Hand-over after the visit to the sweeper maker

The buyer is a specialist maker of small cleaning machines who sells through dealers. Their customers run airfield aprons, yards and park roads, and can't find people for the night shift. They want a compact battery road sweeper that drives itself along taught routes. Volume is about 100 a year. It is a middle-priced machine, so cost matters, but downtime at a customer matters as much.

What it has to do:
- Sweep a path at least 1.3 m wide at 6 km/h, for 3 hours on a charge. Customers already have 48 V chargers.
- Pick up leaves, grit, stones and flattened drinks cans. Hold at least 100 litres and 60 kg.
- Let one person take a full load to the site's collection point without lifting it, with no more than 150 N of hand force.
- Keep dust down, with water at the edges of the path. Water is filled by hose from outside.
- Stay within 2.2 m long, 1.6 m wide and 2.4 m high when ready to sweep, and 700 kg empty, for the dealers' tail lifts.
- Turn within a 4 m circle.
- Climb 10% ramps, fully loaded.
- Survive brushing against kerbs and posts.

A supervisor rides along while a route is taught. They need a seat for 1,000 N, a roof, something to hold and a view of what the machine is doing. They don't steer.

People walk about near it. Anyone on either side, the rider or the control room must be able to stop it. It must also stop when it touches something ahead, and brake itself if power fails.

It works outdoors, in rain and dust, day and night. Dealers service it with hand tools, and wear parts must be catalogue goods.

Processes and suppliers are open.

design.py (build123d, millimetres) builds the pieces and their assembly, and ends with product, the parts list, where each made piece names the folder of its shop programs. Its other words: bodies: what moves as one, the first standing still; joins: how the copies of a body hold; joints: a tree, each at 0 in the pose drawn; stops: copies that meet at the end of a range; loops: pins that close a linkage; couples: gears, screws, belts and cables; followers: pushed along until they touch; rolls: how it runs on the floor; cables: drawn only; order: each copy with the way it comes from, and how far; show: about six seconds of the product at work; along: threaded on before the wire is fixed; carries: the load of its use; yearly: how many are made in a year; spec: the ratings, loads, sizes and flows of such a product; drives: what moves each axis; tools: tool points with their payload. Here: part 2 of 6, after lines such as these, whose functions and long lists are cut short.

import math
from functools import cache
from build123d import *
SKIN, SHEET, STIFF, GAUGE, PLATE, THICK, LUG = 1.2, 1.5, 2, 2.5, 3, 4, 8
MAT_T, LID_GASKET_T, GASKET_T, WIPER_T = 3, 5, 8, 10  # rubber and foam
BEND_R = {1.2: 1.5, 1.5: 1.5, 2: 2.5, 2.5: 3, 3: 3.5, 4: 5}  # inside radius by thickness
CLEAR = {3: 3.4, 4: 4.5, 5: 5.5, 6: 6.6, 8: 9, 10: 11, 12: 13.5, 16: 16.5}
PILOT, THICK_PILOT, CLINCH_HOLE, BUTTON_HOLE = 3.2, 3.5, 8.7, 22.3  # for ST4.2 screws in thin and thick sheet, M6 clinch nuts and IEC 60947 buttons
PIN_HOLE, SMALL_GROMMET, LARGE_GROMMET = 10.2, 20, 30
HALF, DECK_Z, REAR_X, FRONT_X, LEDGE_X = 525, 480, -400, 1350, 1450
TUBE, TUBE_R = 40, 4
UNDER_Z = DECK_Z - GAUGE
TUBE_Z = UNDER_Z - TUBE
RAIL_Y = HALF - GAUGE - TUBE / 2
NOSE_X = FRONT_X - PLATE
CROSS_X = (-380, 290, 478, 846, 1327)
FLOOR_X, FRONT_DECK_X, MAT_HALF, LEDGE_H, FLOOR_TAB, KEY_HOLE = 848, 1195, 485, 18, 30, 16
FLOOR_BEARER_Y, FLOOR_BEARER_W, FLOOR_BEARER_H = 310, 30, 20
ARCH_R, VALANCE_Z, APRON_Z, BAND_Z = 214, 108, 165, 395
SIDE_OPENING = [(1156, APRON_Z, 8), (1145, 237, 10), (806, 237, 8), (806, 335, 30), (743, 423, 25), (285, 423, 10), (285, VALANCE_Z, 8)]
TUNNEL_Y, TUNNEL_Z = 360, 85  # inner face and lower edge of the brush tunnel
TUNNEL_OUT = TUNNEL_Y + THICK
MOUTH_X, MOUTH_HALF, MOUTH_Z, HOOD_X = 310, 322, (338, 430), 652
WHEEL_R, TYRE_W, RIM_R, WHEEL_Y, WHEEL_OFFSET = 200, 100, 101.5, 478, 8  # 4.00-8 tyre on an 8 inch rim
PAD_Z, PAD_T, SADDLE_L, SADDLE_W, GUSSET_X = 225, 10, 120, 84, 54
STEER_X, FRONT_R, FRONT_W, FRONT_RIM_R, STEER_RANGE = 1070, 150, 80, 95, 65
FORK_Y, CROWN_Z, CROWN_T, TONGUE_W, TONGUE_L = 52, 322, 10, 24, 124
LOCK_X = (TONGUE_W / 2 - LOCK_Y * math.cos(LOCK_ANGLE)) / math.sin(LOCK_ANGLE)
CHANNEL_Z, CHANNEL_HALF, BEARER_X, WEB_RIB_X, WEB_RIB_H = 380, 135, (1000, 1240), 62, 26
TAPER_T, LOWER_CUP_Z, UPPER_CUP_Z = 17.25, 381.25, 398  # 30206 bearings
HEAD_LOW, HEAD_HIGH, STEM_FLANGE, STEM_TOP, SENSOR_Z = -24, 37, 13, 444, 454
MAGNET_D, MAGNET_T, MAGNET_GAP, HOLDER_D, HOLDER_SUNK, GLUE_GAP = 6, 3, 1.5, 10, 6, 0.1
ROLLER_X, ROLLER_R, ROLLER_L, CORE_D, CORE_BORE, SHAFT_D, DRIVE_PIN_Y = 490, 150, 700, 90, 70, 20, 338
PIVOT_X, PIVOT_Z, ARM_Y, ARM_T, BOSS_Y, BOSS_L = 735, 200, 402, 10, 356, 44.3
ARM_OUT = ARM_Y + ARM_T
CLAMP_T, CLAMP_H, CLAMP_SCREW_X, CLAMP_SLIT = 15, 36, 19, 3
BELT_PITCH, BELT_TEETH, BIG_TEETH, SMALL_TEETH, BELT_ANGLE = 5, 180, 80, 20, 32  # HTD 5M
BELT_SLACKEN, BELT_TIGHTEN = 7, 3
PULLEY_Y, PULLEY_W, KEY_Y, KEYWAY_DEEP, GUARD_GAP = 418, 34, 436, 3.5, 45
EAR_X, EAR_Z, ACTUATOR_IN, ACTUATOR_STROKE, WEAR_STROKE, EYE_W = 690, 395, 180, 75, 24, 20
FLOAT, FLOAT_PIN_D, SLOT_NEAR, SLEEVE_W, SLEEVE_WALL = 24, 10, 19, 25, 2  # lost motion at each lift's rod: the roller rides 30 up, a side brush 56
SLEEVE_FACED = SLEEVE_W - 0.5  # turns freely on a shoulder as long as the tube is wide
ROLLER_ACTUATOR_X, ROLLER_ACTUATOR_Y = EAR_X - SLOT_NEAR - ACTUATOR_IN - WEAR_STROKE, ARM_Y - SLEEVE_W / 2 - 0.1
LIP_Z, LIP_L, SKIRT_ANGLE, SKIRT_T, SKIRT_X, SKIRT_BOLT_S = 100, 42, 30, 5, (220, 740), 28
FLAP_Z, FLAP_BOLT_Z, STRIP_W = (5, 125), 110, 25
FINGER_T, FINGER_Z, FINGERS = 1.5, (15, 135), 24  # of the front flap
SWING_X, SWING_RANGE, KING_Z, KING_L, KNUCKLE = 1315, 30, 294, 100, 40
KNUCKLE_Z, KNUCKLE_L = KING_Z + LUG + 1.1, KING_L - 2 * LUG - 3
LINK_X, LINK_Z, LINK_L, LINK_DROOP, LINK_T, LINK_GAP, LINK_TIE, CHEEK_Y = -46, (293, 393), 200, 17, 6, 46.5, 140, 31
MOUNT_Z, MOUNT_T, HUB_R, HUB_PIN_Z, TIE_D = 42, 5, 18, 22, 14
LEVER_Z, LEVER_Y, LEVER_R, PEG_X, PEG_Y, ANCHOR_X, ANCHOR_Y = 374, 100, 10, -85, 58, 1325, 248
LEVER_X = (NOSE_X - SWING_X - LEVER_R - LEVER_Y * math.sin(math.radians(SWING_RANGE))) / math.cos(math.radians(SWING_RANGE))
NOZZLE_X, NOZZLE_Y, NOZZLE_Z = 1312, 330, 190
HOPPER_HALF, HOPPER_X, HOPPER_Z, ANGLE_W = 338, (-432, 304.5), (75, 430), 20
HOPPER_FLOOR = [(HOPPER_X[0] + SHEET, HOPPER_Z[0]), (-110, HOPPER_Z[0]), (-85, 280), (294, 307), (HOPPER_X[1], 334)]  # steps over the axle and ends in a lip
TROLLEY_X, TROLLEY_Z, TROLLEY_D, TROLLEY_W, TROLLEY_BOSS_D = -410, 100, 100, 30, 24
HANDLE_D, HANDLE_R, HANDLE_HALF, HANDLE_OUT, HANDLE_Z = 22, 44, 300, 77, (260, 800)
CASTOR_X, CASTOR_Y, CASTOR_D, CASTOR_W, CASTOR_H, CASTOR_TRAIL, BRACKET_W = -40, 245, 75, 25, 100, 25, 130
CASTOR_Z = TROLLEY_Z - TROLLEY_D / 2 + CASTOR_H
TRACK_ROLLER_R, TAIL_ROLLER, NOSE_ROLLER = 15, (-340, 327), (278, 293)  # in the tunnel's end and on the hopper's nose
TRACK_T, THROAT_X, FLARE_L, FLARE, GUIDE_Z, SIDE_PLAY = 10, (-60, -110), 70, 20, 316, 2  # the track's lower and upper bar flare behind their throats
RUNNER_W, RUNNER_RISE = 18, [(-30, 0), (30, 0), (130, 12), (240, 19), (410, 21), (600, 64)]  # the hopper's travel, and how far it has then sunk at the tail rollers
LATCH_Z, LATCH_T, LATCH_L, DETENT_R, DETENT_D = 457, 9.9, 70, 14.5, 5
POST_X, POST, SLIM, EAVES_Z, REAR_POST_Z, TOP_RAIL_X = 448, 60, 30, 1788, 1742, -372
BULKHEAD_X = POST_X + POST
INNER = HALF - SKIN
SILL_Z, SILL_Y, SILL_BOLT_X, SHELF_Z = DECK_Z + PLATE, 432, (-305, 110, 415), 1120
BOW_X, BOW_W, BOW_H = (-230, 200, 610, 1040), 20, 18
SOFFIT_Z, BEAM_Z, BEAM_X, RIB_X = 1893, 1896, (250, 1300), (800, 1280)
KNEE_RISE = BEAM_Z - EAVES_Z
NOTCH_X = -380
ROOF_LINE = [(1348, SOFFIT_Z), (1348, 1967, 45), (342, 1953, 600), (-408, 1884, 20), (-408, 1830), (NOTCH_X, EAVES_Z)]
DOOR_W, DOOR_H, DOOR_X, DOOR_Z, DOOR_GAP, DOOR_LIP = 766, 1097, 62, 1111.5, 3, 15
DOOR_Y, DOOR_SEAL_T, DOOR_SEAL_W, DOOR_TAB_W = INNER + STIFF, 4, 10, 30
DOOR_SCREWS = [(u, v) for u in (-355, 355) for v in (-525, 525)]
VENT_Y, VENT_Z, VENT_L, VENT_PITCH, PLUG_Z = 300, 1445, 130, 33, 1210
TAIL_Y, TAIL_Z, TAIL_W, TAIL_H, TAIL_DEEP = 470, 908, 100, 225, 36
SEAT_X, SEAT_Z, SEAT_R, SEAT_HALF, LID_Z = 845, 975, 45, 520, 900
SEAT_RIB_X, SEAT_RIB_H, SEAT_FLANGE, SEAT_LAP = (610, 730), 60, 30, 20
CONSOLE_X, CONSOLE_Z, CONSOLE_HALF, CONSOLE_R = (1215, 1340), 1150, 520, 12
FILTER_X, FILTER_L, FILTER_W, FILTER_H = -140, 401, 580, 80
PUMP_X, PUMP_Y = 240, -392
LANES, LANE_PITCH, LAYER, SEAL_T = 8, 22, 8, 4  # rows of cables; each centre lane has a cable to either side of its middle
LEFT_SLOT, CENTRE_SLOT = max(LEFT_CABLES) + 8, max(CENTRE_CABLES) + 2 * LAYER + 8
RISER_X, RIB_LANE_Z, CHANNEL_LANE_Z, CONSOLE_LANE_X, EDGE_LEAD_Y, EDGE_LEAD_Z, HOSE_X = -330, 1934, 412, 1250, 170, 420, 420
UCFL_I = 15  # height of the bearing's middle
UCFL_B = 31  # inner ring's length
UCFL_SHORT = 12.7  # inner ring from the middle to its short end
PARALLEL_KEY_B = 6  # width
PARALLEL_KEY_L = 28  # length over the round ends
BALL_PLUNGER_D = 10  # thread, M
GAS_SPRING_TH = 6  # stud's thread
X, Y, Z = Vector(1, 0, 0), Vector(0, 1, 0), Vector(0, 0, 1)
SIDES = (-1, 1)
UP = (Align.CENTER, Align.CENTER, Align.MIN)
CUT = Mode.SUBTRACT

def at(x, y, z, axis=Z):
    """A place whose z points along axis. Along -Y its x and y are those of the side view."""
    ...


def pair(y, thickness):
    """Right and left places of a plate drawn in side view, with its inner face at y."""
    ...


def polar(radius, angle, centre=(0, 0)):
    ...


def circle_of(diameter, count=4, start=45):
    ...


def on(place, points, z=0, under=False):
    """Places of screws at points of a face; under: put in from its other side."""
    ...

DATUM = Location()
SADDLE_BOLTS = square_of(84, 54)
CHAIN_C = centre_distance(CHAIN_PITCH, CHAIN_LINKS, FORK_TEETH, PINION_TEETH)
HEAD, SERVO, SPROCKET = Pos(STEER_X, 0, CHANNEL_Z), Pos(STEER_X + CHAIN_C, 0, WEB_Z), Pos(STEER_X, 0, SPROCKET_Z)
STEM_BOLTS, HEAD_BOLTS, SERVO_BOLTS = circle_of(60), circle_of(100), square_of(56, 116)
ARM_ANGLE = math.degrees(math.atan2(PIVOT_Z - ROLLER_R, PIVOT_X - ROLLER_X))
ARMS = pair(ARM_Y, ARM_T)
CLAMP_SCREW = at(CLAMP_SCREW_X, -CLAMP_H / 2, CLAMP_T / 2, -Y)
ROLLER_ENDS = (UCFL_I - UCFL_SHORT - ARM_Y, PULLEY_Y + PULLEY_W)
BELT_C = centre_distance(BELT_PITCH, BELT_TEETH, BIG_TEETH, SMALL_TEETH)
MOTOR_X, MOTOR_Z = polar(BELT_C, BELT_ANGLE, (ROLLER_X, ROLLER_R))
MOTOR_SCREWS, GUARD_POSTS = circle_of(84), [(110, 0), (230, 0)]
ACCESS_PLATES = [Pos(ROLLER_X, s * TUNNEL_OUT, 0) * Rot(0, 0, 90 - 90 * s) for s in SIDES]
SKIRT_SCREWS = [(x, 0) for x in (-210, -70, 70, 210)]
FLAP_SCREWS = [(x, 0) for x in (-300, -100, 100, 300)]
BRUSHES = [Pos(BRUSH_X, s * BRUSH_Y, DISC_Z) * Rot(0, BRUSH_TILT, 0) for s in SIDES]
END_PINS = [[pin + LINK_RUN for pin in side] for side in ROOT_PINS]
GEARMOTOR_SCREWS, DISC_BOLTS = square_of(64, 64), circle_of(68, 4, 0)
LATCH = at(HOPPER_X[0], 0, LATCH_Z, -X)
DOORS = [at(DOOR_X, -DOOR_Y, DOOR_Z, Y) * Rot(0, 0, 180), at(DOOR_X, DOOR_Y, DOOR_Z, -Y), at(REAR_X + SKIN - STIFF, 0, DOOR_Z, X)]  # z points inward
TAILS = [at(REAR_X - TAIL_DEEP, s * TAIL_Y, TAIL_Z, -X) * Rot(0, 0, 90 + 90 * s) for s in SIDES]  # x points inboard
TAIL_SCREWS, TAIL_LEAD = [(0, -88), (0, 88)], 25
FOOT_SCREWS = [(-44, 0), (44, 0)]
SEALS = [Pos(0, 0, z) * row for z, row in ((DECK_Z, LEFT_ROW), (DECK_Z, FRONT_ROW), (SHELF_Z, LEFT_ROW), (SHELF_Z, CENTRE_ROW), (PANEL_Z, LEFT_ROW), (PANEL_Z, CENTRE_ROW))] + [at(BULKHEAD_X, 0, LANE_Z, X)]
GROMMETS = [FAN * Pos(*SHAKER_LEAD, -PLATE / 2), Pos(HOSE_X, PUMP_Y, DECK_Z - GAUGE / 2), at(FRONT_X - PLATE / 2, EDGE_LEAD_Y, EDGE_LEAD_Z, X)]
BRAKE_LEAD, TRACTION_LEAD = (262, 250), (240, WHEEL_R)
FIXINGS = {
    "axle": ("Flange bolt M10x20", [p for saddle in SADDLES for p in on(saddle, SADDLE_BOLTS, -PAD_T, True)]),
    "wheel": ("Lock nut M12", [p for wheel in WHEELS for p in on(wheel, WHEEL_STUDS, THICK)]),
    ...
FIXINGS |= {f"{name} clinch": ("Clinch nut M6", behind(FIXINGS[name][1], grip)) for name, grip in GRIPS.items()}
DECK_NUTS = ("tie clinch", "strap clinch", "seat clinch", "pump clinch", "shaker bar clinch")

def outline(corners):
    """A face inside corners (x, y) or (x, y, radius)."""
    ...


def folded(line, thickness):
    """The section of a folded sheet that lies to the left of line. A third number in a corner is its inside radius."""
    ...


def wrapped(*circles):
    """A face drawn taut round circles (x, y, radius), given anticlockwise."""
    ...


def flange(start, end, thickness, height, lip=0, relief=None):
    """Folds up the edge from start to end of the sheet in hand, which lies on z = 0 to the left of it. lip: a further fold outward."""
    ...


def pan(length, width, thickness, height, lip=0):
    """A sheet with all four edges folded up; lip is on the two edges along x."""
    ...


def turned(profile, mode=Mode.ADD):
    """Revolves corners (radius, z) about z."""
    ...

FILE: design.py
def rod(diameter, start, end, points=((0, 0),), place=DATUM, mode=Mode.ADD):
    """Cylinders along z of place."""
    with Locations(*on(place, points, start)):
        Cylinder(diameter / 2, end - start, align=UP, mode=mode)


def block(xs, ys, zs, radius=0, mode=Mode.ADD):
    """A box between limits, with its upright edges rounded."""
    corners = [(xs[0], ys[0], radius), (xs[1], ys[0], radius), (xs[1], ys[1], radius), (xs[0], ys[1], radius)]
    extrude(Plane.XY.offset(zs[0]) * outline(corners), zs[1] - zs[0], Z, mode=mode)


def about(size, middle=0):
    return middle - size / 2, middle + size / 2


def hexagon(flats, start, end, mode=Mode.ADD):
    extrude(Plane.XY.offset(start) * outline(circle_of(flats / math.cos(math.pi / 6), 6, 0)), end - start, Z, mode=mode)


def window(place, length, width, radius, points=((0, 0),)):
    """Openings through the sheet at place."""
    with BuildSketch() as sketch:
        with Locations(*points):
            SlotOverall(length, width) if radius >= width / 2 else RectangleRounded(length, width, radius)
    extrude(place * sketch.sketch, 6, both=True, mode=CUT)


def cable_slot(place, width, lanes=LANES):
    window(place, lanes * LANE_PITCH, width, 5)


def drill(diameter, *fixings, place=DATUM, depth=16):
    """Holes for sets of fasteners in the piece in hand, which stands at place."""
    with Locations(*[place.inverse() * spot * Pos(0, 0, -depth) for name in fixings for spot in FIXINGS[name][1]]):
        Cylinder(diameter / 2, depth + 1, align=UP, mode=CUT)


def tube(width, height, wall, length):
    """Box tube along z, about its middle."""
    with BuildSketch() as section:
        RectangleRounded(width, height, TUBE_R)
        RectangleRounded(width - 2 * wall, height - 2 * wall, TUBE_R - wall, mode=CUT)
    extrude(section.sketch, length / 2, both=True)


def sleeve(outside, bore, length, edge=0.5):
    """The profile of a ring on z = 0 with all four edges chamfered."""
    a, b = bore / 2, outside / 2
    return [(a + edge, 0), (b - edge, 0), (b, edge), (b, length - edge), (b - edge, length), (a + edge, length), (a, length - edge), (a, edge)]


def bent_tube(corners, radius, diameter, wall):
    with BuildLine() as path:
        FilletPolyline(*corners, radius=radius)
    with BuildSketch(Plane(corners[0], z_dir=Vector(corners[1]) - Vector(corners[0]))) as section:
        Circle(diameter / 2)
        Circle(diameter / 2 - wall, mode=CUT)
    sweep(section.sketch, path.wire())


# ---------------------------------------------------------------- chassis

RAIL_L, CROSS_L, FLOOR_BEARER_L = NOSE_X - REAR_X, 2 * RAIL_Y - TUBE, CROSS_X[4] - CROSS_X[3] - TUBE
RAILS = [at((REAR_X + NOSE_X) / 2, s * RAIL_Y, TUBE_Z + TUBE / 2, X) for s in SIDES]
TUNNELS = pair(TUNNEL_Y, THICK)


def make_chassis_rail():
    with BuildPart() as rail:
        tube(TUBE, TUBE, GAUGE, RAIL_L)
        drill(CLEAR[8], "console", place=RAILS[0])
        rod(KEY_HOLE, -1, GAUGE + 1, FOOT_SCREWS, RAILS[0].inverse() * Pos(sum(CONSOLE_X) / 2, -RAIL_Y, TUBE_Z), CUT)  # the console's screws go in here
    return rail.part


def make_cross_tube():
    with BuildPart() as cross:
        tube(TUBE, TUBE, GAUGE, CROSS_L)
    return cross.part


def make_deck():
    with BuildPart() as deck:
        block((REAR_X, FLOOR_X - 1), about(2 * HALF), (UNDER_Z, DECK_Z), 2)
        window(Pos(FILTER_X, 0, DECK_Z), FILTER_L - 40, FILTER_W - 40, 15)
        cable_slot(SEALS[1], CENTRE_SLOT)
        cable_slot(SEALS[0] * Pos(LANE_PITCH, 0), LEFT_SLOT, LANES - 2)
        rod(SMALL_GROMMET, UNDER_Z, DECK_Z, [(HOSE_X, PUMP_Y)], mode=CUT)  # water hose
        drill(CLEAR[10], "sill")
        drill(CLINCH_HOLE, *DECK_NUTS)
    return deck.part


def make_side_plate():
    with BuildPart() as plate:
        with BuildSketch():
            arch = [(ARCH_R, VALANCE_Z, 8), (ARCH_R, WHEEL_R + ARCH_R, ARCH_R), (-ARCH_R, WHEEL_R + ARCH_R, ARCH_R), (-ARCH_R, VALANCE_Z, 8)]
            tail = [(-245, VALANCE_Z, 8), (-245, BAND_Z, 8), (REAR_X, BAND_Z, 8)]
            add(outline([(REAR_X, UNDER_Z), (NOSE_X, UNDER_Z), (NOSE_X, APRON_Z)] + SIDE_OPENING + arch + tail))
        extrude(amount=GAUGE)
    return plate.part


def make_front_plate():
    with BuildPart() as plate:
        block((NOSE_X, FRONT_X), about(2 * HALF), (APRON_Z, UNDER_Z))
        drill(CLEAR[16], "sonar nut")
        rod(SMALL_GROMMET, -5, 5, place=GROMMETS[2], mode=CUT)  # lead of the contact edge
    return plate.part


def make_ledge():
    with BuildPart() as ledge:
        pan(LEDGE_X - FRONT_X, 2 * HALF, STIFF, LEDGE_H)
        rod(10, -5, 5, place=at((LEDGE_X - FRONT_X) / 2, -EDGE_LEAD_Y, LEDGE_H, X), mode=CUT)
    return ledge.part


@cache
def make_right_tunnel_plate():
    with BuildPart() as plate:
        with BuildSketch():
            axle = [(-SADDLE_L / 2, TUNNEL_Z, 8), (-SADDLE_L / 2, PAD_Z + 2 * PAD_T), (SADDLE_L / 2, PAD_Z + 2 * PAD_T), (SADDLE_L / 2, TUNNEL_Z, 8)]
            gap = ROLLER_R + 8  # the roller slides out sideways
            roller = [(ROLLER_X - gap, TUNNEL_Z, 5), (ROLLER_X - gap, ROLLER_R + gap, gap), (ROLLER_X + gap, ROLLER_R + gap, gap), (ROLLER_X + gap, TUNNEL_Z, 3)]
            tail = TAIL_ROLLER[1] - 22
            add(outline([(REAR_X + TUBE, UNDER_Z), (REAR_X + TUBE, TUBE_Z), (REAR_X, TUBE_Z), (REAR_X, tail, 10), (-260, tail, 30), (-260, TUNNEL_Z, 20)] + axle + roller
                        + [(705, TUNNEL_Z, 20), (CROSS_X[3] + TUBE / 2, 260, 20), (CROSS_X[3] + TUBE / 2, UNDER_Z)]))
            with Locations(*[(x, TUBE_Z + TUBE / 2) for x in CROSS_X[:4]]):
                Rectangle(TUBE + 0.5, TUBE, mode=CUT)
        extrude(amount=THICK)
        rod(BOSS_D + 0.3, 0, THICK, [(PIVOT_X, PIVOT_Z)], mode=CUT)
        rod(TROLLEY_BOSS_D + 0.2, 0, THICK, [TAIL_ROLLER], mode=CUT)
        drill(CLINCH_HOLE, "access", place=TUNNELS[0])
    return plate.part


def make_left_tunnel_plate():
    with BuildPart() as plate:
        add(make_right_tunnel_plate())
        window(Pos(MOTOR_X + 9, MOTOR_Z - 3.5) * Rot(0, 0, -17), 158, 116, 58)  # the roller motor swings here
        rod(LARGE_GROMMET, 0, THICK, [BRAKE_LEAD, TRACTION_LEAD], mode=CUT)  # traction cables
        rod(14.2, 0, THICK, [(ROLLER_ACTUATOR_X, EAR_Z)], mode=CUT)
        rod(20, 0, THICK, [(EAR_X, EAR_Z)], mode=CUT)  # the screw in the drive arm's ear comes out here
    return plate.part


def make_mouth_plate():
    with BuildPart() as plate:
        block((MOUTH_X, MOUTH_X + STIFF), about(2 * TUNNEL_Y), (TUNNEL_Z, TUBE_Z + 15))
        window(at(MOUTH_X, 0, sum(MOUTH_Z) / 2, X), 2 * MOUTH_HALF, MOUTH_Z[1] - MOUTH_Z[0], 8)
        drill(CLINCH_HOLE, "flap")
    return plate.part


def make_roller_hood():
    """Leads the litter over the roller to the top edge of the hopper's mouth."""
    with BuildPart() as hood:
        with BuildSketch(Plane.XZ):
            add(folded([(HOOD_X + STIFF, TUNNEL_Z), (HOOD_X + STIFF, 270), (585, 375), (495, TUBE_Z), (MOUTH_X + STIFF, MOUTH_Z[1] + STIFF)], STIFF))
        extrude(amount=TUNNEL_Y, both=True)
        drill(CLINCH_HOLE, "front flap")
    return hood.part


def make_axle_saddle():
    with BuildPart() as saddle:
        block(about(SADDLE_L - 0.4), about(SADDLE_W), (0, PAD_T), 6)
        rod(10, 0, PAD_T, SADDLE_BOLTS, mode=CUT)
    return saddle.part


def make_axle_gusset():
    """Takes the axle's side load from a saddle up to the deck and the chassis rail."""
    foot, edge, rail = PAD_Z + 2 * PAD_T, TUNNEL_Y + (THICK + SADDLE_W) / 2, RAIL_Y - TUBE / 2
    with BuildPart() as gusset:
        extrude(outline([(TUNNEL_OUT, foot), (edge, foot), (edge, WHEEL_R + ARCH_R, 20), (rail, TUBE_Z + TUBE_R), (rail, UNDER_Z), (TUNNEL_OUT, UNDER_Z)]), PLATE / 2, both=True)
    return gusset.part


ANGLE_L = 2 * (HOPPER_HALF - SHEET)
RIMS = [at(-55, s * HOPPER_HALF, HOPPER_Z[1], X * -s) * Rot(0, 0, 90 - 90 * s) for s in SIDES]
FLOOR_RIBS = [Plane(((x0 + x1) / 2, 0, (z0 + z1) / 2), (x1 - x0, 0, z1 - z0), -Y).location * Pos(-ANGLE_W / 2, SHEET) for (x0, z0), (x1, z1) in (HOPPER_FLOOR[:2], HOPPER_FLOOR[2:4])]


def make_hopper_angle():
    """Two are the hopper's rims, which guide it sideways and shut the tunnel to false air; two stiffen its floor."""
    with BuildPart() as angle:
        with BuildSketch():
            add(outline([(0, 0), (ANGLE_W, 0), (ANGLE_W, PLATE), (PLATE, PLATE), (PLATE, ANGLE_W), (0, ANGLE_W)]))
        extrude(amount=ANGLE_L / 2, both=True)
        for s in SIDES:  # mitred ends lead into the tunnel
            split(bisect_by=Plane((0, 0, s * ANGLE_L / 2), z_dir=(-1, 0, -s)))
    return angle.part


def make_hopper_track():
    """A nose roller lies on its lower bar at home, and bears under the upper one until the hopper's wheels have landed."""
    inner, end = TRACK_ROLLER_R + 0.5, NOSE_ROLLER[0] + TRACK_ROLLER_R + 4
    outer = inner + TRACK_T
    lower, upper = ([(end, s * inner, 5), (x, s * inner, 100), (x - FLARE_L, s * (inner + FLARE), 3), (x - FLARE_L, s * (outer + FLARE), 3), (x, s * outer, 100), (end + TRACK_T, s * outer, 10)]
                    for s, x in zip(SIDES, THROAT_X))
    with BuildPart() as track:
        extrude(Pos(0, NOSE_ROLLER[1] + inner - TRACK_ROLLER_R) * outline(lower + upper[::-1]), TRACK_T, Z)
    return track.part


def make_hopper_guide():
    """A wedge in the tunnel's end that centres the hopper's nose."""
    end, high = TAIL_ROLLER[0] - TRACK_ROLLER_R - 3, TUNNEL_Y - HOPPER_HALF - SIDE_PLAY
    with BuildPart() as guide:
        extrude(outline([(REAR_X, 0), (end, 0), (end, high), (end - 6, high, 10), (REAR_X, 1)]), LUG / 2, both=True)
    return guide.part


def make_steering_channel():
    with BuildPart() as channel:
        with BuildSketch(Plane.YZ.offset(CROSS_X[3] - TUBE / 2)):
            add(folded([(-CHANNEL_HALF, TUBE_Z), (-CHANNEL_HALF, CHANNEL_Z), (CHANNEL_HALF, CHANNEL_Z), (CHANNEL_HALF, TUBE_Z)], THICK))
        extrude(amount=NOSE_X - CROSS_X[3] + TUBE / 2)
        for s in SIDES:  # the sides reach up to bear the floor
            block(BEARER_X, about(THICK, s * (CHANNEL_HALF - THICK / 2)), (TUBE_Z, UNDER_Z))
        rod(78.4, 0, THICK, place=HEAD, mode=CUT)
        window(SERVO, 60, 50.5, 26)  # the motor slides to tension the chain
        window(SERVO, 18, CLEAR[8], 5, SERVO_BOLTS)
        drill(CLEAR[8], "head")
        drill(CLINCH_HOLE, "sensor foot")
        drill(4, "junction")
    return channel.part


def make_channel_rib():
    """One on each side of the steering head carries the fork's moment to the channel's sides."""
    half = CHANNEL_HALF - THICK - BEND_R[THICK]
    with BuildPart() as rib:
        extrude(outline([(-half, 0), (-half, -WEB_RIB_H, 8), (half, -WEB_RIB_H, 8), (half, 0)]), LUG, Z)
    return rib.part


def make_front_deck():
    with BuildPart() as deck:
        block((FRONT_DECK_X, FRONT_X), about(2 * HALF), (UNDER_Z, DECK_Z), 2)
        window(Pos(STEER_X + CHAIN_C, 0, DECK_Z) * Rot(0, 0, 90), 260, 90, 15)  # steering motor and console cables
        drill(CLEAR[8], "console")
    return deck.part


def make_floor_plate():
    """Comes out to uncover the steering head, its sensor and the junction box."""
    with BuildPart() as floor:
        block((FLOOR_X, FRONT_DECK_X - 1), about(2 * HALF), (UNDER_Z, DECK_Z), 2)
        drill(CLEAR[6], "floor")
    return floor.part


def make_floor_bearer():  # under each of the rider's feet, between the two front cross tubes
    with BuildPart() as bearer:
        tube(FLOOR_BEARER_W, FLOOR_BEARER_H, SHEET, FLOOR_BEARER_L)
    return bearer.part


def make_floor_tab():
    with BuildPart() as tab:
        block(about(FLOOR_TAB), about(FLOOR_TAB), (0, LUG), 3)
        rod(6, 0, LUG, mode=CUT)
    return tab.part


def make_floor_mat():
    with BuildPart() as mat:
        block((FLOOR_X + 2, CONSOLE_X[0] - 3), about(2 * MAT_HALF), (DECK_Z, DECK_Z + MAT_T), 15)
        rod(14, DECK_Z, DECK_Z + MAT_T, [tuple(screw.position)[:2] for screw in FIXINGS["floor"][1]], mode=CUT)
    return mat.part


# ---------------------------------------------------------------- steering

def make_fork_crown():
    with BuildPart() as crown:
        with BuildSketch():
            RectangleRounded(100, 2 * (FORK_Y + LUG + 8), 8)
            with Locations((-TONGUE_L / 2, 0)):
                RectangleRounded(TONGUE_L, TONGUE_W, 5)  # meets the steering stops
            Circle(15.15, mode=CUT)
        extrude(amount=-CROWN_T)
        rod(8, -CROWN_T, 0, STEM_BOLTS, mode=CUT)
    return crown.part


def make_fork_leg():
    top = CROWN_Z - CROWN_T - FRONT_R
    with BuildPart() as leg:
        with BuildSketch():
            add(outline([(-42, top), (-22, -24, 18), (22, -24, 18), (42, top)]))
            Circle(5.25, mode=CUT)
        extrude(amount=LUG)
    return leg.part


STEM_SEAT, STEM_THREAD = LOWER_CUP_Z - TAPER_T - CROWN_Z, (92, STEM_TOP - CROWN_Z)
STEM_PROFILE = [(0, -8), (14, -8), (15, -7), (15, 0), (38.5, 0), (39, 0.5), (39, STEM_FLANGE - 0.5), (38.5, STEM_FLANGE), (20, STEM_FLANGE), (20, STEM_SEAT - 1), (19.5, STEM_SEAT),
                (15.01, STEM_SEAT), (15.01, STEM_SEAT + 17), (14.99, STEM_SEAT + 18), (14.99, STEM_THREAD[0] - 1), (14.4, STEM_THREAD[0]),
                (10, STEM_THREAD[0]), (10, STEM_THREAD[1] - 1.2), (8.8, STEM_THREAD[1]), (0, STEM_THREAD[1])]


def make_steering_stem():
    """Pilot, flange, seal land, a tight and a sliding 30 mm bearing seat, M20 x 1.5."""
    with BuildPart() as stem:
        turned(STEM_PROFILE)
        rod(CLEAR[8], 0, STEM_FLANGE, STEM_BOLTS, mode=CUT)
        rod(HOLDER_D + GLUE_GAP, STEM_THREAD[1] - HOLDER_SUNK, STEM_THREAD[1], mode=CUT)
    return stem.part


HOLDER_H = SENSOR_Z - MAGNET_GAP - STEM_TOP
HOLDER_PROFILE = [(1.5, -HOLDER_SUNK), (HOLDER_D / 2 - 0.5, -HOLDER_SUNK), (HOLDER_D / 2, 0.5 - HOLDER_SUNK), (HOLDER_D / 2, HOLDER_H - 0.5), (HOLDER_D / 2 - 0.5, HOLDER_H), (1.5, HOLDER_H)]


def make_magnet_holder():
    """Keeps the sensor's magnet clear of the steel stem."""
    with BuildPart() as holder:
        turned(HOLDER_PROFILE)
        rod(MAGNET_D + GLUE_GAP, HOLDER_H - MAGNET_T, HOLDER_H, mode=CUT)
    return holder.part


CUP_R = 30.985  # 62 N7
HEAD_PROFILE = [(CUP_R + 1, HEAD_LOW), (38, HEAD_LOW), (39, HEAD_LOW + 1), (39, -12), (58.5, -12), (59, -11.5), (59, -0.5), (58.5, 0), (39, 0), (39, HEAD_HIGH - 1), (38, HEAD_HIGH), (CUP_R + 1, HEAD_HIGH),
                (CUP_R, HEAD_HIGH - 1), (CUP_R, UPPER_CUP_Z - CHANNEL_Z), (27.5, UPPER_CUP_Z - CHANNEL_Z), (27.5, LOWER_CUP_Z - CHANNEL_Z), (CUP_R, LOWER_CUP_Z - CHANNEL_Z), (CUP_R, HEAD_LOW + 1)]


def make_steering_head():
    with BuildPart() as head:
        turned(HEAD_PROFILE)
        rod(8, -12, 0, HEAD_BOLTS, mode=CUT)
    return head.part


CAP_PROFILE = [(10.75, 0), (19, 0), (19, 2.5), (39, 2.5), (39, 5), (38, 6), (10.75, 6), (10.25, 5.5), (10.25, 0.5)]


def make_head_cap():
    with BuildPart() as cap:
        turned(CAP_PROFILE)
    return cap.part


def make_steering_stop():
    low = CROWN_Z - CROWN_T - CHANNEL_Z
    with BuildPart() as stop:
        extrude(outline([(LOCK_X, 0), (LOCK_X, low), (LOCK_X + 20, low, 10), (WEB_RIB_X, -WEB_RIB_H), (WEB_RIB_X, 0)]), LUG, Z)
    return stop.part


def make_sensor_bracket():
    with BuildPart() as bracket:
        with BuildSketch(Plane.XZ):
            add(folded([(-108, THICK), (-72, THICK), (-72, SENSOR_Z - CHANNEL_Z - STIFF), (22, SENSOR_Z - CHANNEL_Z - STIFF)], STIFF))
        extrude(amount=28, both=True)
        rod(26, 50, 80, mode=CUT)
        drill(THICK_PILOT, "sensor", place=HEAD)
        drill(CLEAR[6], "sensor foot", place=HEAD)
    return bracket.part


AXLE_END = [(12, FRONT_W / 2 - 14), (9.99, FRONT_W / 2 - 14), (9.99, FORK_Y - 1.2), (9.2, FORK_Y - 0.3), (0, FORK_Y - 0.3)]
AXLE_PROFILE = [(r, -z) for r, z in AXLE_END[::-1]] + AXLE_END
END_THREAD = 16


def end_thread(d, place):
    """A blind tapped hole in the end of a shaft."""
    rod(d, -END_THREAD, 0, place=place, mode=CUT)
    rod({8: 6.8, 10: 8.5}[d], -END_THREAD - 5, 0, place=place, mode=CUT)


def make_front_axle():
    with BuildPart() as axle:
        turned(AXLE_PROFILE)
        for s in SIDES:
            end_thread(10, at(0, 0, s * AXLE_END[-1][1], Z * s))
    return axle.part


SPACER_PROFILE = sleeve(27, 20.2, FORK_Y - FRONT_W / 2)


def make_axle_spacer():
    with BuildPart() as spacer:
        turned(SPACER_PROFILE)
    return spacer.part


# ---------------------------------------------------------------- roller

BOSS_D, BOSS_BORE = 44, 23
BOSS_PROFILE = sleeve(BOSS_D, BOSS_BORE, BOSS_L)


def make_pivot_boss():
    with BuildPart() as boss:
        turned(BOSS_PROFILE)
    return boss.part


POST_L = ROLLER_ACTUATOR_Y - EYE_W / 2 - 0.1 - TUNNEL_OUT
POST_PROFILE = [(4, -THICK), (6.5, -THICK), (7, 0.5 - THICK), (7, 0), (12, 0), (12, POST_L - 0.5), (11.5, POST_L), (4, POST_L)]


def make_actuator_post():
    with BuildPart() as post:
        turned(POST_PROFILE)
    return post.part


SLEEVE_ENDS, SLEEVE_SLOT = (-12, SLOT_NEAR + FLOAT + 15), FLOAT_PIN_D + 0.6


def make_float_sleeve():
    """Slides on the end of a lift's rod. The brush's weight keeps one end of the slot on the rod's pin, and the road may lift it off."""
    across = at(0, 0, 0, -Y)
    with BuildPart() as link:
        with BuildSketch(Plane.XY.offset(SLEEVE_ENDS[0])):
            RectangleRounded(SLEEVE_W, SLEEVE_W, TUBE_R)
            Rectangle(SLEEVE_W, SLEEVE_FACED, mode=Mode.INTERSECT)
            RectangleRounded(SLEEVE_W - 2 * SLEEVE_WALL, SLEEVE_W - 2 * SLEEVE_WALL, TUBE_R - SLEEVE_WALL, mode=CUT)
        extrude(amount=SLEEVE_ENDS[1] - SLEEVE_ENDS[0])
        with BuildSketch(across):
            Circle(PIN_HOLE / 2)
            with Locations((0, SLOT_NEAR + FLOAT / 2)):
                SlotOverall(FLOAT + FLOAT_PIN_D, SLEEVE_SLOT, rotation=90)
        extrude(amount=SLEEVE_W, both=True, mode=CUT)
    return link.part


PIVOT_END = ARM_OUT + CLAMP_T + 1


def make_pivot_shaft():
    with BuildPart() as shaft:
        Cylinder(SHAFT_D / 2, 2 * PIVOT_END)
    return shaft.part


def arm_clamp_blank():
    half, nose = CLAMP_H / 2, CLAMP_SCREW_X + 10
    with BuildPart() as clamp:
        with BuildSketch():
            add(outline([(nose, -half, 3), (nose, half, 3), (-half, half, half), (-half, -half, half)]))
            Circle(SHAFT_D / 2, mode=CUT)
        extrude(amount=CLAMP_T)
    return clamp.part


def make_arm_clamp():
    """Welded to its arm along the tapped jaw only. The roller is levelled before the screw is drawn tight."""
    with BuildPart() as clamp:
        add(arm_clamp_blank())
        rod(CLEAR[8], -CLAMP_H / 2, 0, place=CLAMP_SCREW, mode=CUT)
        rod(8, -CLAMP_H, 0, place=CLAMP_SCREW, mode=CUT)
        block((0, 2 * CLAMP_H), about(CLAMP_SLIT), (0, CLAMP_T), mode=CUT)
    return clamp.part


def arm_holes(place):
    """The pivot shaft, and the roller's bearing."""
    rod(SHAFT_D + 0.5, 0, ARM_T, [(PIVOT_X, PIVOT_Z)], mode=CUT)
    rod(36, 0, ARM_T, [(ROLLER_X, ROLLER_R)], mode=CUT)
    drill(10, "bearing", place=place, depth=26)


def make_idler_arm():
    with BuildPart() as arm:
        with BuildSketch():
            add(wrapped((*polar(-45, ARM_ANGLE, (ROLLER_X, ROLLER_R)), 15), (ROLLER_X, ROLLER_R, 29)))
            add(wrapped((ROLLER_X, ROLLER_R, 29), (PIVOT_X, PIVOT_Z, 22)))
        extrude(amount=ARM_T)
        arm_holes(ARMS[0])
    return arm.part


def make_drive_arm():
    with BuildPart() as arm:
        with BuildSketch():
            add(wrapped((*polar(-45, ARM_ANGLE, (ROLLER_X, ROLLER_R)), 24), (ROLLER_X, ROLLER_R, 29), (PIVOT_X, PIVOT_Z, 26), (MOTOR_X, MOTOR_Z, 58)))
            add(wrapped((MOTOR_X, MOTOR_Z, 40), (EAR_X, EAR_Z, 13)))
            with Locations((665, 215)):
                Circle(26, mode=CUT)
        extrude(amount=ARM_T)
        arm_holes(ARMS[1])
        travel = BELT_SLACKEN + BELT_TIGHTEN  # the motor slides to take the belt on and to tension it
        slots = Pos(MOTOR_X, MOTOR_Z, ARM_T / 2) * Rot(0, 0, BELT_ANGLE) * Pos(BELT_TIGHTEN - travel / 2, 0)
        window(slots, 50.5 + travel, 50.5, 26)
        window(slots, 7.1 + travel, 7.1, 4, MOTOR_SCREWS)
        rod(8, 0, ARM_T, [(EAR_X, EAR_Z)], mode=CUT)
        drill(6, "guard post", place=ARMS[1])
    return arm.part


def make_roller_shaft():
    with BuildPart() as shaft:
        rod(SHAFT_D, *ROLLER_ENDS)
        end_thread(8, at(0, 0, ROLLER_ENDS[0], -Z))
        with BuildSketch(Plane(at(0, KEYWAY_DEEP - SHAFT_D / 2, KEY_Y, -Y))):
            SlotOverall(PARALLEL_KEY_L, PARALLEL_KEY_B, rotation=90)  # DIN 6885
        extrude(amount=4, mode=CUT)
        rod(8, -SHAFT_D, SHAFT_D, place=at(0, 0, DRIVE_PIN_Y, Y), mode=CUT)
    return shaft.part


PLUG_R, HUB_NOSE = CORE_BORE / 2 - 0.15, ARM_Y - UCFL_I + UCFL_SHORT - UCFL_B - ROLLER_L / 2 - 0.2  # the nose reaches the bearing's inner ring
ROLLER_HUB_PROFILE = [(10.6, -30), (PLUG_R - 2, -30), (PLUG_R, -28), (PLUG_R, 0), (49, 0), (49, 4.5), (48.5, 5), (14, 5), (14, HUB_NOSE - 0.5), (13.5, HUB_NOSE),
                      (10.6, HUB_NOSE), (10.05, HUB_NOSE - 0.5), (10.05, -29.5)]


def make_roller_hub():
    """The left one is pinned and drives. The right one slides off, so that a worn roller comes out to that side."""
    with BuildPart() as hub:
        turned(ROLLER_HUB_PROFILE)
        rod(8, -CORE_D, CORE_D, place=at(0, 0, DRIVE_PIN_Y - ROLLER_L / 2, Y), mode=CUT)
    return hub.part


PULLEY_SPACER_PROFILE = sleeve(27, SHAFT_D + 0.2, PULLEY_Y + ROLLER_ENDS[0])


def make_pulley_spacer():
    """From the bearing's inner ring; keeps the pulley 5 clear of the bearing's screws."""
    with BuildPart() as spacer:
        turned(PULLEY_SPACER_PROFILE)
    return spacer.part


def make_belt_guard():
    corners = [(-76, -32), (-32, -76), (30, -76), (BELT_C + 30, -30), (BELT_C + 30, 30), (30, 76), (-32, 76), (-76, 32)]
    with BuildPart() as guard:
        extrude(outline(corners), SHEET, Z)
        for a, b in zip(corners, corners[1:] + corners[:1]):
            way = (Vector(b) - Vector(a)).normalized() * 4.5
            flange(Vector(a) + way, Vector(b) - way, SHEET, GUARD_GAP - 4, relief=4.5)
        rod(CLEAR[6], 0, SHEET, GUARD_POSTS, mode=CUT)
    return guard.part


def make_access_plate():
    with BuildPart() as plate:
        with BuildSketch(Plane.YZ):
            add(folded([(0, 362), (0, LIP_Z), polar(LIP_L, SKIRT_ANGLE - 90, (0, LIP_Z))], PLATE))
        extrude(amount=SKIRT_X[1] - ROLLER_X, both=True)
        window(at(0, 0, 0, -Y), 100, 300, 8, [(s * 256, LIP_Z + 168) for s in SIDES])
        window(at(0, 0, ROLLER_R + 21, -Y) * Rot(0, 0, 90), 116, 44, 14)  # the shaft rises and sinks here
        window(at(0, 0, EAR_Z, -Y), 330, 140, 8)  # clears the roller's lift
        drill(CLEAR[6], "access", place=ACCESS_PLATES[0])
        drill(CLINCH_HOLE, "skirt", place=ACCESS_PLATES[0])
    return plate.part


def make_side_skirt():
    with BuildPart() as skirt:
        block((SKIRT_X[0] - ROLLER_X, SKIRT_X[1] - ROLLER_X), (-15, 85), (0, SKIRT_T))
        window(Rot(0, 0, 90), 14, CLEAR[6], 4, [(0, x) for x, _ in SKIRT_SCREWS])  # slots take up wear
        extrude(outline([(-22, 86), (0, 66, 8), (22, 86)]), SKIRT_T, Z, mode=CUT)  # notch in the lower edge
    return skirt.part


def make_skirt_strip():
    with BuildPart() as strip:
        block(about(2 * (SKIRT_X[1] - ROLLER_X)), about(STRIP_W), (0, PLATE), 3)
        rod(CLEAR[6], 0, PLATE, SKIRT_SCREWS, mode=CUT)
    return strip.part


def make_flap():
    with BuildPart() as flap:
        block(about(2 * TUNNEL_Y - 4), [z - FLAP_BOLT_Z for z in FLAP_Z], (0, SKIRT_T))
        rod(CLEAR[6], 0, SKIRT_T, FLAP_SCREWS, mode=CUT)
    return flap.part


def make_front_flap():
    """Slit into light fingers, which stones and cans push aside."""
    width = 2 * TUNNEL_Y - 4
    with BuildPart() as flap:
        block(about(width), [z - FLAP_BOLT_Z for z in FINGER_Z], (0, FINGER_T))
        with BuildSketch(Pos(0, -(STRIP_W + FLAP_BOLT_Z) / 2 - 3)):
            with GridLocations(width / FINGERS, 0, FINGERS - 1, 1):
                SlotOverall(FLAP_BOLT_Z, 2, rotation=90)
        extrude(amount=FINGER_T, mode=CUT)
        rod(CLEAR[6], 0, FINGER_T, FLAP_SCREWS, mode=CUT)
    return flap.part


def make_flap_strip():
    with BuildPart() as strip:
        block(about(2 * TUNNEL_Y - 20), about(STRIP_W), (0, PLATE), 3)
        rod(CLEAR[6], 0, PLATE, FLAP_SCREWS, mode=CUT)
    return strip.part


# ---------------------------------------------------------------- side brush arms

def make_kingpin_lug():
    """Each pair is welded with a pin through both."""
    with BuildPart() as lug:
        with BuildSketch():
            add(outline([(NOSE_X - SWING_X, -18), (NOSE_X - SWING_X, 18), (-18, 18, 18), (-18, -18, 18)]))
            Circle(8.1, mode=CUT)
        extrude(amount=LUG)
    return lug.part


STOP_BAR, STOP_BAR_L = NOSE_X - SWING_X - KNUCKLE / 2, KING_L + 0.2 - 2 * LUG


def make_swing_stop():
    with BuildPart() as stop:
        Box(STOP_BAR, STOP_BAR, STOP_BAR_L)
    return stop.part


def make_knuckle():
    with BuildPart() as knuckle:
        Box(KNUCKLE, KNUCKLE, KNUCKLE_L, align=UP)
        rod(18, 0, KNUCKLE_L, mode=CUT)
    return knuckle.part


def make_swing_channel():
    with BuildPart() as channel:
        with BuildSketch(Plane.XY.offset(LINK_Z[0] - 16)):
            side = CHEEK_Y + THICK
            add(folded([(LINK_X - 15, -side), (-KNUCKLE / 2, -side), (-KNUCKLE / 2, side), (LINK_X - 15, side)], THICK))
        extrude(amount=LINK_Z[1] - LINK_Z[0] + 32)
        rod(PIN_HOLE, -40, 40, [(LINK_X, z) for z in LINK_Z], at(0, 0, 0, -Y), CUT)
    return channel.part


def make_spring_lever():
    """The gas spring pushes on its end. Its elbow meets the front plate when the brush has swung in."""
    elbow = (LEVER_X, LEVER_Y, LEVER_R)
    with BuildPart() as lever:
        with BuildSketch() as plan:
            add(wrapped((3, KNUCKLE / 2 - 8, 14), elbow))
            add(wrapped(elbow, (PEG_X, PEG_Y, LEVER_R)))
            fillet(plan.vertices().sort_by_distance((LEVER_X, LEVER_Y - 2 * LEVER_R))[0], LEVER_R)
            Rectangle(2 * KNUCKLE, KNUCKLE, mode=CUT)
        extrude(amount=LINK_T / 2, both=True)
        rod(GAS_SPRING_TH, -LINK_T, LINK_T, [(PEG_X, PEG_Y)], mode=CUT)
    return lever.part


def make_spring_anchor():
    with BuildPart() as anchor:
        block(about(24), about(2 * ANCHOR_Y + 24), (0, LINK_T), 8)
        rod(GAS_SPRING_TH, 0, LINK_T, [(0, s * ANCHOR_Y) for s in SIDES], mode=CUT)
    return anchor.part


def make_link_bar():
    with BuildPart() as bar:
        with BuildSketch(Plane.XZ):
            add(wrapped((0, 0, 12), (0, LINK_L, 12)))
            with Locations((0, 0), (0, LINK_L)):
                Circle(6, mode=CUT)
        extrude(amount=LINK_T / 2, both=True)
    return bar.part


def make_link_tie():
    with BuildPart() as tie:
        Cylinder(TIE_D / 2, LINK_GAP)
    return tie.part


EYE_SPACER_PROFILE = sleeve(17, 10.3, (LINK_GAP - EYE_W) / 2 - 0.25)


def make_eye_spacer():
    with BuildPart() as spacer:
        turned(EYE_SPACER_PROFILE)
    return spacer.part


def make_carrier_plate():
    with BuildPart() as plate:
        block((-46, 84), about(92), (MOUNT_Z, MOUNT_Z + MOUNT_T), 8)
        rod(36.3, MOUNT_Z, MOUNT_Z + MOUNT_T, mode=CUT)
        drill(CLEAR[6], "gearmotor", place=BRUSHES[0])
    return plate.part


def make_carrier_cheek():
    pins = [(BRUSHES[0].inverse() * Pos(pin)).position for pin in END_PINS[0]]
    with BuildPart() as cheek:
        with BuildSketch():
            add(outline([(41, MOUNT_Z + MOUNT_T), (78, MOUNT_Z + MOUNT_T), (68, pins[1].Z + 14, 10), (41, pins[1].Z + 14, 10)]))
            with Locations(*[(pin.X, pin.Z) for pin in pins]):
                Circle(PIN_HOLE / 2, mode=CUT)
        extrude(amount=THICK)
    return cheek.part


BRUSH_HUB_PROFILE = [(8, -6), (14, -6), (14.9, -5), (14.9, 0), (43.5, 0), (44, 0.5), (44, 11.5), (43.5, 12), (HUB_R, 12), (HUB_R, 33), (HUB_R - 1, 34), (8, 34), (7.5, 33.5), (7.5, -5.5)]


def make_brush_hub():
    with BuildPart() as hub:
        turned(BRUSH_HUB_PROFILE)
        rod(8, 0, 12, DISC_BOLTS, mode=CUT)
        rod(5, -20, 20, place=at(0, 0, HUB_PIN_Z, Y), mode=CUT)
    return hub.part


def make_nozzle_tab():
    with BuildPart() as tab:
        with BuildSketch():
            add(outline([(NOSE_X - NOZZLE_X, -15), (NOSE_X - NOZZLE_X, 15), (-15, 15, 15), (-15, -15, 15)]))
            Circle(5, mode=CUT)
        extrude(amount=-LINK_T)
    return tab.part


# ---------------------------------------------------------------- hopper

def make_hopper_floor():
    with BuildPart() as floor:
        with BuildSketch(Plane.XZ):
            add(folded(HOPPER_FLOOR, SHEET))
        extrude(amount=HOPPER_HALF - SHEET, both=True)
    return floor.part


def make_hopper_back():
    with BuildPart() as back:
        with BuildSketch(Plane.XZ):
            add(folded([(REAR_X + TUBE + 5, HOPPER_Z[1]), (HOPPER_X[0], HOPPER_Z[1]), (HOPPER_X[0], HOPPER_Z[0])], SHEET))
        extrude(amount=HOPPER_HALF - SHEET, both=True)
    return back.part


def make_hopper_side():
    x, z = NOSE_ROLLER
    lug = [(x - 40, z + 10, 10), (x - 15, z - 18, 10), (x + 18, z - 18, 15)]
    with BuildPart() as side:
        with BuildSketch():
            add(outline([(HOPPER_X[0], HOPPER_Z[0])] + [(*corner, 3) for corner in HOPPER_FLOOR[1:3]] + lug + [HOPPER_FLOOR[-1], (HOPPER_X[1], HOPPER_Z[1], 3), (HOPPER_X[0], HOPPER_Z[1], 3)]))
            with Locations((TROLLEY_X, TROLLEY_Z), NOSE_ROLLER):
                Circle(TROLLEY_BOSS_D / 2 + 0.1, mode=CUT)
        extrude(amount=SHEET)
    return side.part


def make_hopper_runner():
    """Runs on a tail roller. Level at home, it lets the hopper down on its wheels after 340 and on its castors after 540, and picks it up again."""
    with BuildPart() as runner:
        with BuildSketch(Plane.XZ):
            add(folded(RUNNER_RISE, THICK))
        extrude(amount=RUNNER_W / 2, both=True)
    return runner.part


def make_castor_bracket():
    """A channel on the front wall of the hopper's well. Its sides reach up to the wall's fold."""
    (x0, z0), (x1, z1) = HOPPER_FLOOR[1:3]
    low, high = ((x0 + (x1 - x0) * (z - z0) / (z1 - z0) - CASTOR_X, z - CASTOR_Z) for z in (CASTOR_Z + 7, z1 - 10))
    half = BRACKET_W / 2
    with BuildPart() as bracket:
        with BuildSketch(Plane.YZ):
            add(folded([(-half, high[1]), (-half, 0), (half, 0), (half, high[1])], GAUGE))
        extrude(amount=BRACKET_W, both=True)
        with BuildSketch(Plane.XZ):
            add(outline([(low[0], 0), (30, 0), (30, 18, 3), (-5, 28, 20), (high[0] + 10, high[1], 3), high, low]))
        extrude(amount=half, both=True, mode=Mode.INTERSECT)
        rod(CLEAR[10], 0, GAUGE, mode=CUT)
    return bracket.part


TROLLEY_BOSS_PROFILE = [(5, -18), (TROLLEY_BOSS_D / 2 - 0.5, -18), (TROLLEY_BOSS_D / 2, -17.5), (TROLLEY_BOSS_D / 2, -4), (17, -4), (17, -0.5), (16.5, 0), (5, 0)]


def make_trolley_boss():
    """Takes the axle of a wheel or the stud of a track roller."""
    with BuildPart() as boss:
        turned(TROLLEY_BOSS_PROFILE)
    return boss.part


HANDLE_LEG = [(0, 0), (-HANDLE_OUT, 0), (-HANDLE_OUT, HANDLE_Z[1] - HANDLE_Z[0])]
HANDLE_PATH = [(x, -HANDLE_HALF, z) for x, z in HANDLE_LEG] + [(x, HANDLE_HALF, z) for x, z in HANDLE_LEG[::-1]]

def make_hopper_handle():
    with BuildPart() as handle:
        bent_tube(HANDLE_PATH, HANDLE_R, HANDLE_D, GAUGE)
    return handle.part


def make_handle_rib():
    """Stands inside the hopper's back, behind a leg of the handle."""
    back, low, high = HOPPER_X[0] + SHEET, HOPPER_Z[0] + SHEET, HOPPER_Z[1] - SHEET
    with BuildPart() as rib:
        extrude(outline([(back, low), (back + 12, low), (back + 28, HANDLE_Z[0], 200), (back + 12, high), (back, high, 3)]), LINK_T, Z)
    return rib.part


LATCH_BOSS_PROFILE = sleeve(39, 8, REAR_X - LATCH.position.X)


def make_latch_boss():
    """Welded with its two detents one above the other."""
    with BuildPart() as boss:
        turned(LATCH_BOSS_PROFILE)
        rod(DETENT_D, 0, REAR_X - LATCH.position.X, [(0, s * DETENT_R) for s in SIDES], mode=CUT)
    return boss.part


def make_hopper_latch(thickness=LATCH_T):
    """Points down over the hopper's back, or up to free it. A ball plunger holds it in both places, against 11 N at its tip."""
    with BuildPart() as latch:
        with BuildSketch():
            add(wrapped((0, 0, 14), (0, LATCH_L, 17)))
            Circle(PIN_HOLE / 2, mode=CUT)
        extrude(amount=thickness)
        rod(BALL_PLUNGER_D, 0, thickness, [(0, DETENT_R)], mode=CUT)
    return latch.part


def make_mouth_gasket():
    """Straight lengths of strip that butt at the corners, as in the filter lid's gasket and the outlet's seal."""
    with BuildPart() as gasket:
        block(about(2 * HOPPER_HALF + 24), (MOUTH_Z[0] - 20, HOPPER_Z[1]), (0, GASKET_T))
        block(about(2 * HOPPER_HALF - 16), (MOUTH_Z[0], DECK_Z), (0, GASKET_T), mode=CUT)
    return gasket.part


def make_hopper_wiper():
    with BuildPart() as wiper:
        block(about(30), about(2 * HOPPER_HALF - 10), (-WIPER_T, 0))
    return wiper.part


# ---------------------------------------------------------------- cabinet and canopy

SILLS = [Pos(0, s * (SILL_Y + INNER) / 2, DECK_Z + PLATE / 2) * Rot(90 - 90 * s, 0, 0) for s in SIDES]
BEAMS = [at(sum(BEAM_X) / 2, s * (INNER - TUBE / 2), BEAM_Z + TUBE / 2, X) for s in SIDES]
SECTIONS = {  # width, height, wall, length
    "front post": (POST, POST, 2, EAVES_Z - SILL_Z), "rear post": (POST, POST, SHEET, REAR_POST_Z - SILL_Z), "top rail": (SLIM, POST, SHEET, POST_X - TOP_RAIL_X),
    "header": (POST, SLIM, SHEET, 2 * (INNER - POST)), "beam": (TUBE, TUBE, 2, BEAM_X[1] - BEAM_X[0]), "rib": (SLIM, SLIM, SHEET, 2 * (INNER - TUBE)),
    "knee": (TUBE, POST, 2, KNEE_RISE * math.sqrt(2)), "shelf bearer": (20, SLIM, SHEET, 2 * (INNER - POST - 3)), "seat rib": (SLIM, SEAT_RIB_H, 2, 2 * (SEAT_HALF - SEAT_FLANGE - 3))}


def make_sill():
    with BuildPart() as sill:
        block((REAR_X + SKIN, BULKHEAD_X), about(INNER - SILL_Y), about(PLATE), 2)
        drill(CLEAR[10], "sill", place=SILLS[0])
    return sill.part


def make_front_post():
    with BuildPart() as post:
        tube(*SECTIONS["front post"])
    return post.part


def make_rear_post():
    with BuildPart() as post:
        tube(*SECTIONS["rear post"])
    return post.part


def make_top_rail():
    with BuildPart() as rail:
        tube(*SECTIONS["top rail"])
    return rail.part


def make_header():
    with BuildPart() as header:
        tube(*SECTIONS["header"])
    return header.part


def make_knee():
    *section, length = SECTIONS["knee"]
    with BuildPart() as knee:
        tube(*section, 2 * length)
        for s in SIDES:
            split(bisect_by=Plane((0, 0, s * length / 2), z_dir=(s, 0, -s)))
    return knee.part


def make_canopy_beam():
    with BuildPart() as beam:
        tube(*SECTIONS["beam"])
        drill(THICK_PILOT, "liner", place=BEAMS[0])
    return beam.part


def make_canopy_rib():
    with BuildPart() as rib:
        tube(*SECTIONS["rib"])
    return rib.part


def make_side_wall():
    edge, (low, high) = DOOR_X - DOOR_W / 2 - DOOR_GAP, about(DOOR_H + 2 * DOOR_GAP, DOOR_Z)
    with BuildPart() as wall:
        with BuildSketch():
            add(outline([(REAR_X, DECK_Z), (POST_X, DECK_Z), (POST_X, low), (edge, low, 10), (edge, high, 10), (POST_X, high), (POST_X, EAVES_Z), (NOTCH_X, EAVES_Z), (REAR_X, REAR_POST_Z + 3)]))
        extrude(amount=SKIN)
    return wall.part


def make_rear_wall():
    with BuildPart() as wall:
        with BuildSketch(Plane.XZ):
            add(folded([(NOTCH_X, EAVES_Z), (REAR_X, REAR_POST_Z + 3), (REAR_X, DECK_Z)], SKIN))
        extrude(amount=INNER, both=True)
        window(DOORS[2], DOOR_W + 2 * DOOR_GAP, DOOR_H + 2 * DOOR_GAP, 10)
        drill(CLEAR[16], "sonar nut")
        for tail in TAILS:
            rod(SMALL_GROMMET, -2 * TAIL_DEEP, 0, [(TAIL_LEAD, 0)], tail, CUT)
    return wall.part


def make_bulkhead():
    half, top = INNER - POST, EAVES_Z - SLIM
    with BuildPart() as wall:
        with BuildSketch(Plane.XY.offset(SILL_Z)):
            add(folded([(BULKHEAD_X - 24, -half), (BULKHEAD_X, -half), (BULKHEAD_X, half), (BULKHEAD_X - 24, half)], SKIN))
        extrude(amount=top - SILL_Z)
        window(at(BULKHEAD_X, 0, VENT_Z, X), VENT_L, 12, 6, [(s * VENT_Y, k * VENT_PITCH) for s in SIDES for k in range(-3, 4)])
        rod(25, -5, 5, [(s * VENT_Y, 0) for s in SIDES], at(BULKHEAD_X, 0, PLUG_Z, X), CUT)
        cable_slot(SEALS[6], CENTRE_SLOT)
        drill(PILOT, "fuse")
    return wall.part


def make_vent_mat():  # open-cell filter foam behind the bulkhead's slots
    with BuildPart() as mat:
        block(about(VENT_L + 24), about(7 * VENT_PITCH + 4), (0, WIPER_T), 8)
    return mat.part


SHELF_X = (-378, 480)
SHELF = at(sum(SHELF_X) / 2, 0, SHELF_Z, -Z)


def make_shelf():
    with BuildPart() as shelf:
        pan(SHELF_X[1] - SHELF_X[0], 2 * (INNER - POST), SKIN, 40)
        for seal, width in zip(SEALS[2:4], (LEFT_SLOT, CENTRE_SLOT)):
            cable_slot(SHELF.inverse() * seal, width)
        drill(CLEAR[6], "mount nut", place=SHELF)
    return shelf.part


def make_shelf_bearer():  # beside the control plate's rear mounts
    with BuildPart() as bearer:
        tube(*SECTIONS["shelf bearer"])
    return bearer.part


def make_canopy_cheek():
    with BuildPart() as cheek:
        with BuildSketch():
            add(outline([(*p[:2], p[2] + SKIN) if len(p) > 2 else p for p in ROOF_LINE] + [(POST_X, EAVES_Z), (POST_X + SOFFIT_Z - EAVES_Z, SOFFIT_Z, 15)]))
        extrude(amount=SKIN)
    return cheek.part


def make_roof():
    with BuildPart() as roof:
        with BuildSketch(Plane.XZ):
            add(folded(ROOF_LINE, SKIN))
        extrude(amount=INNER, both=True)
        drill(CLEAR[16], "roof nut")
    return roof.part


def make_roof_bow():
    """Carries the roof from cheek to cheek."""
    with BuildPart() as bow:
        with BuildSketch(Plane.XZ):
            add(folded([(BOW_W, 0), (0, 0), (0, -BOW_H)], SHEET))
        extrude(amount=INNER, both=True)
    return bow.part


def make_canopy_liner():
    with BuildPart() as liner:
        with BuildSketch(Plane.XZ):
            add(folded([(ROOF_LINE[0][0] - 2 * SKIN, BEAM_Z), (BULKHEAD_X + KNEE_RISE - 1, BEAM_Z), (BULKHEAD_X, EAVES_Z + 1)], SKIN))
        extrude(amount=INNER - 1, both=True)
        drill(CLEAR[4], "liner")
        drill(CLEAR[16], "liner nut")
    return liner.part


def make_door_tab():
    with BuildPart() as tab:
        block(about(DOOR_TAB_W), (-12, 55), (0, LINK_T), 5)
        rod(6, 0, LINK_T, mode=CUT)
    return tab.part


@cache
def door_blank():
    """A flush door, stiffened by lips between its corner screws."""
    x, y, corner = DOOR_W / 2, DOOR_H / 2, 62
    with BuildPart() as door:
        block(about(DOOR_W), about(DOOR_H), (0, STIFF), 8)
        for s in SIDES:
            flange((s * (x - corner), s * y), (s * (corner - x), s * y), STIFF, DOOR_LIP)
            flange((s * x, s * (corner - y)), (s * x, s * (y - corner)), STIFF, DOOR_LIP)
        rod(CLEAR[6], 0, STIFF, DOOR_SCREWS, mode=CUT)
    return door.part
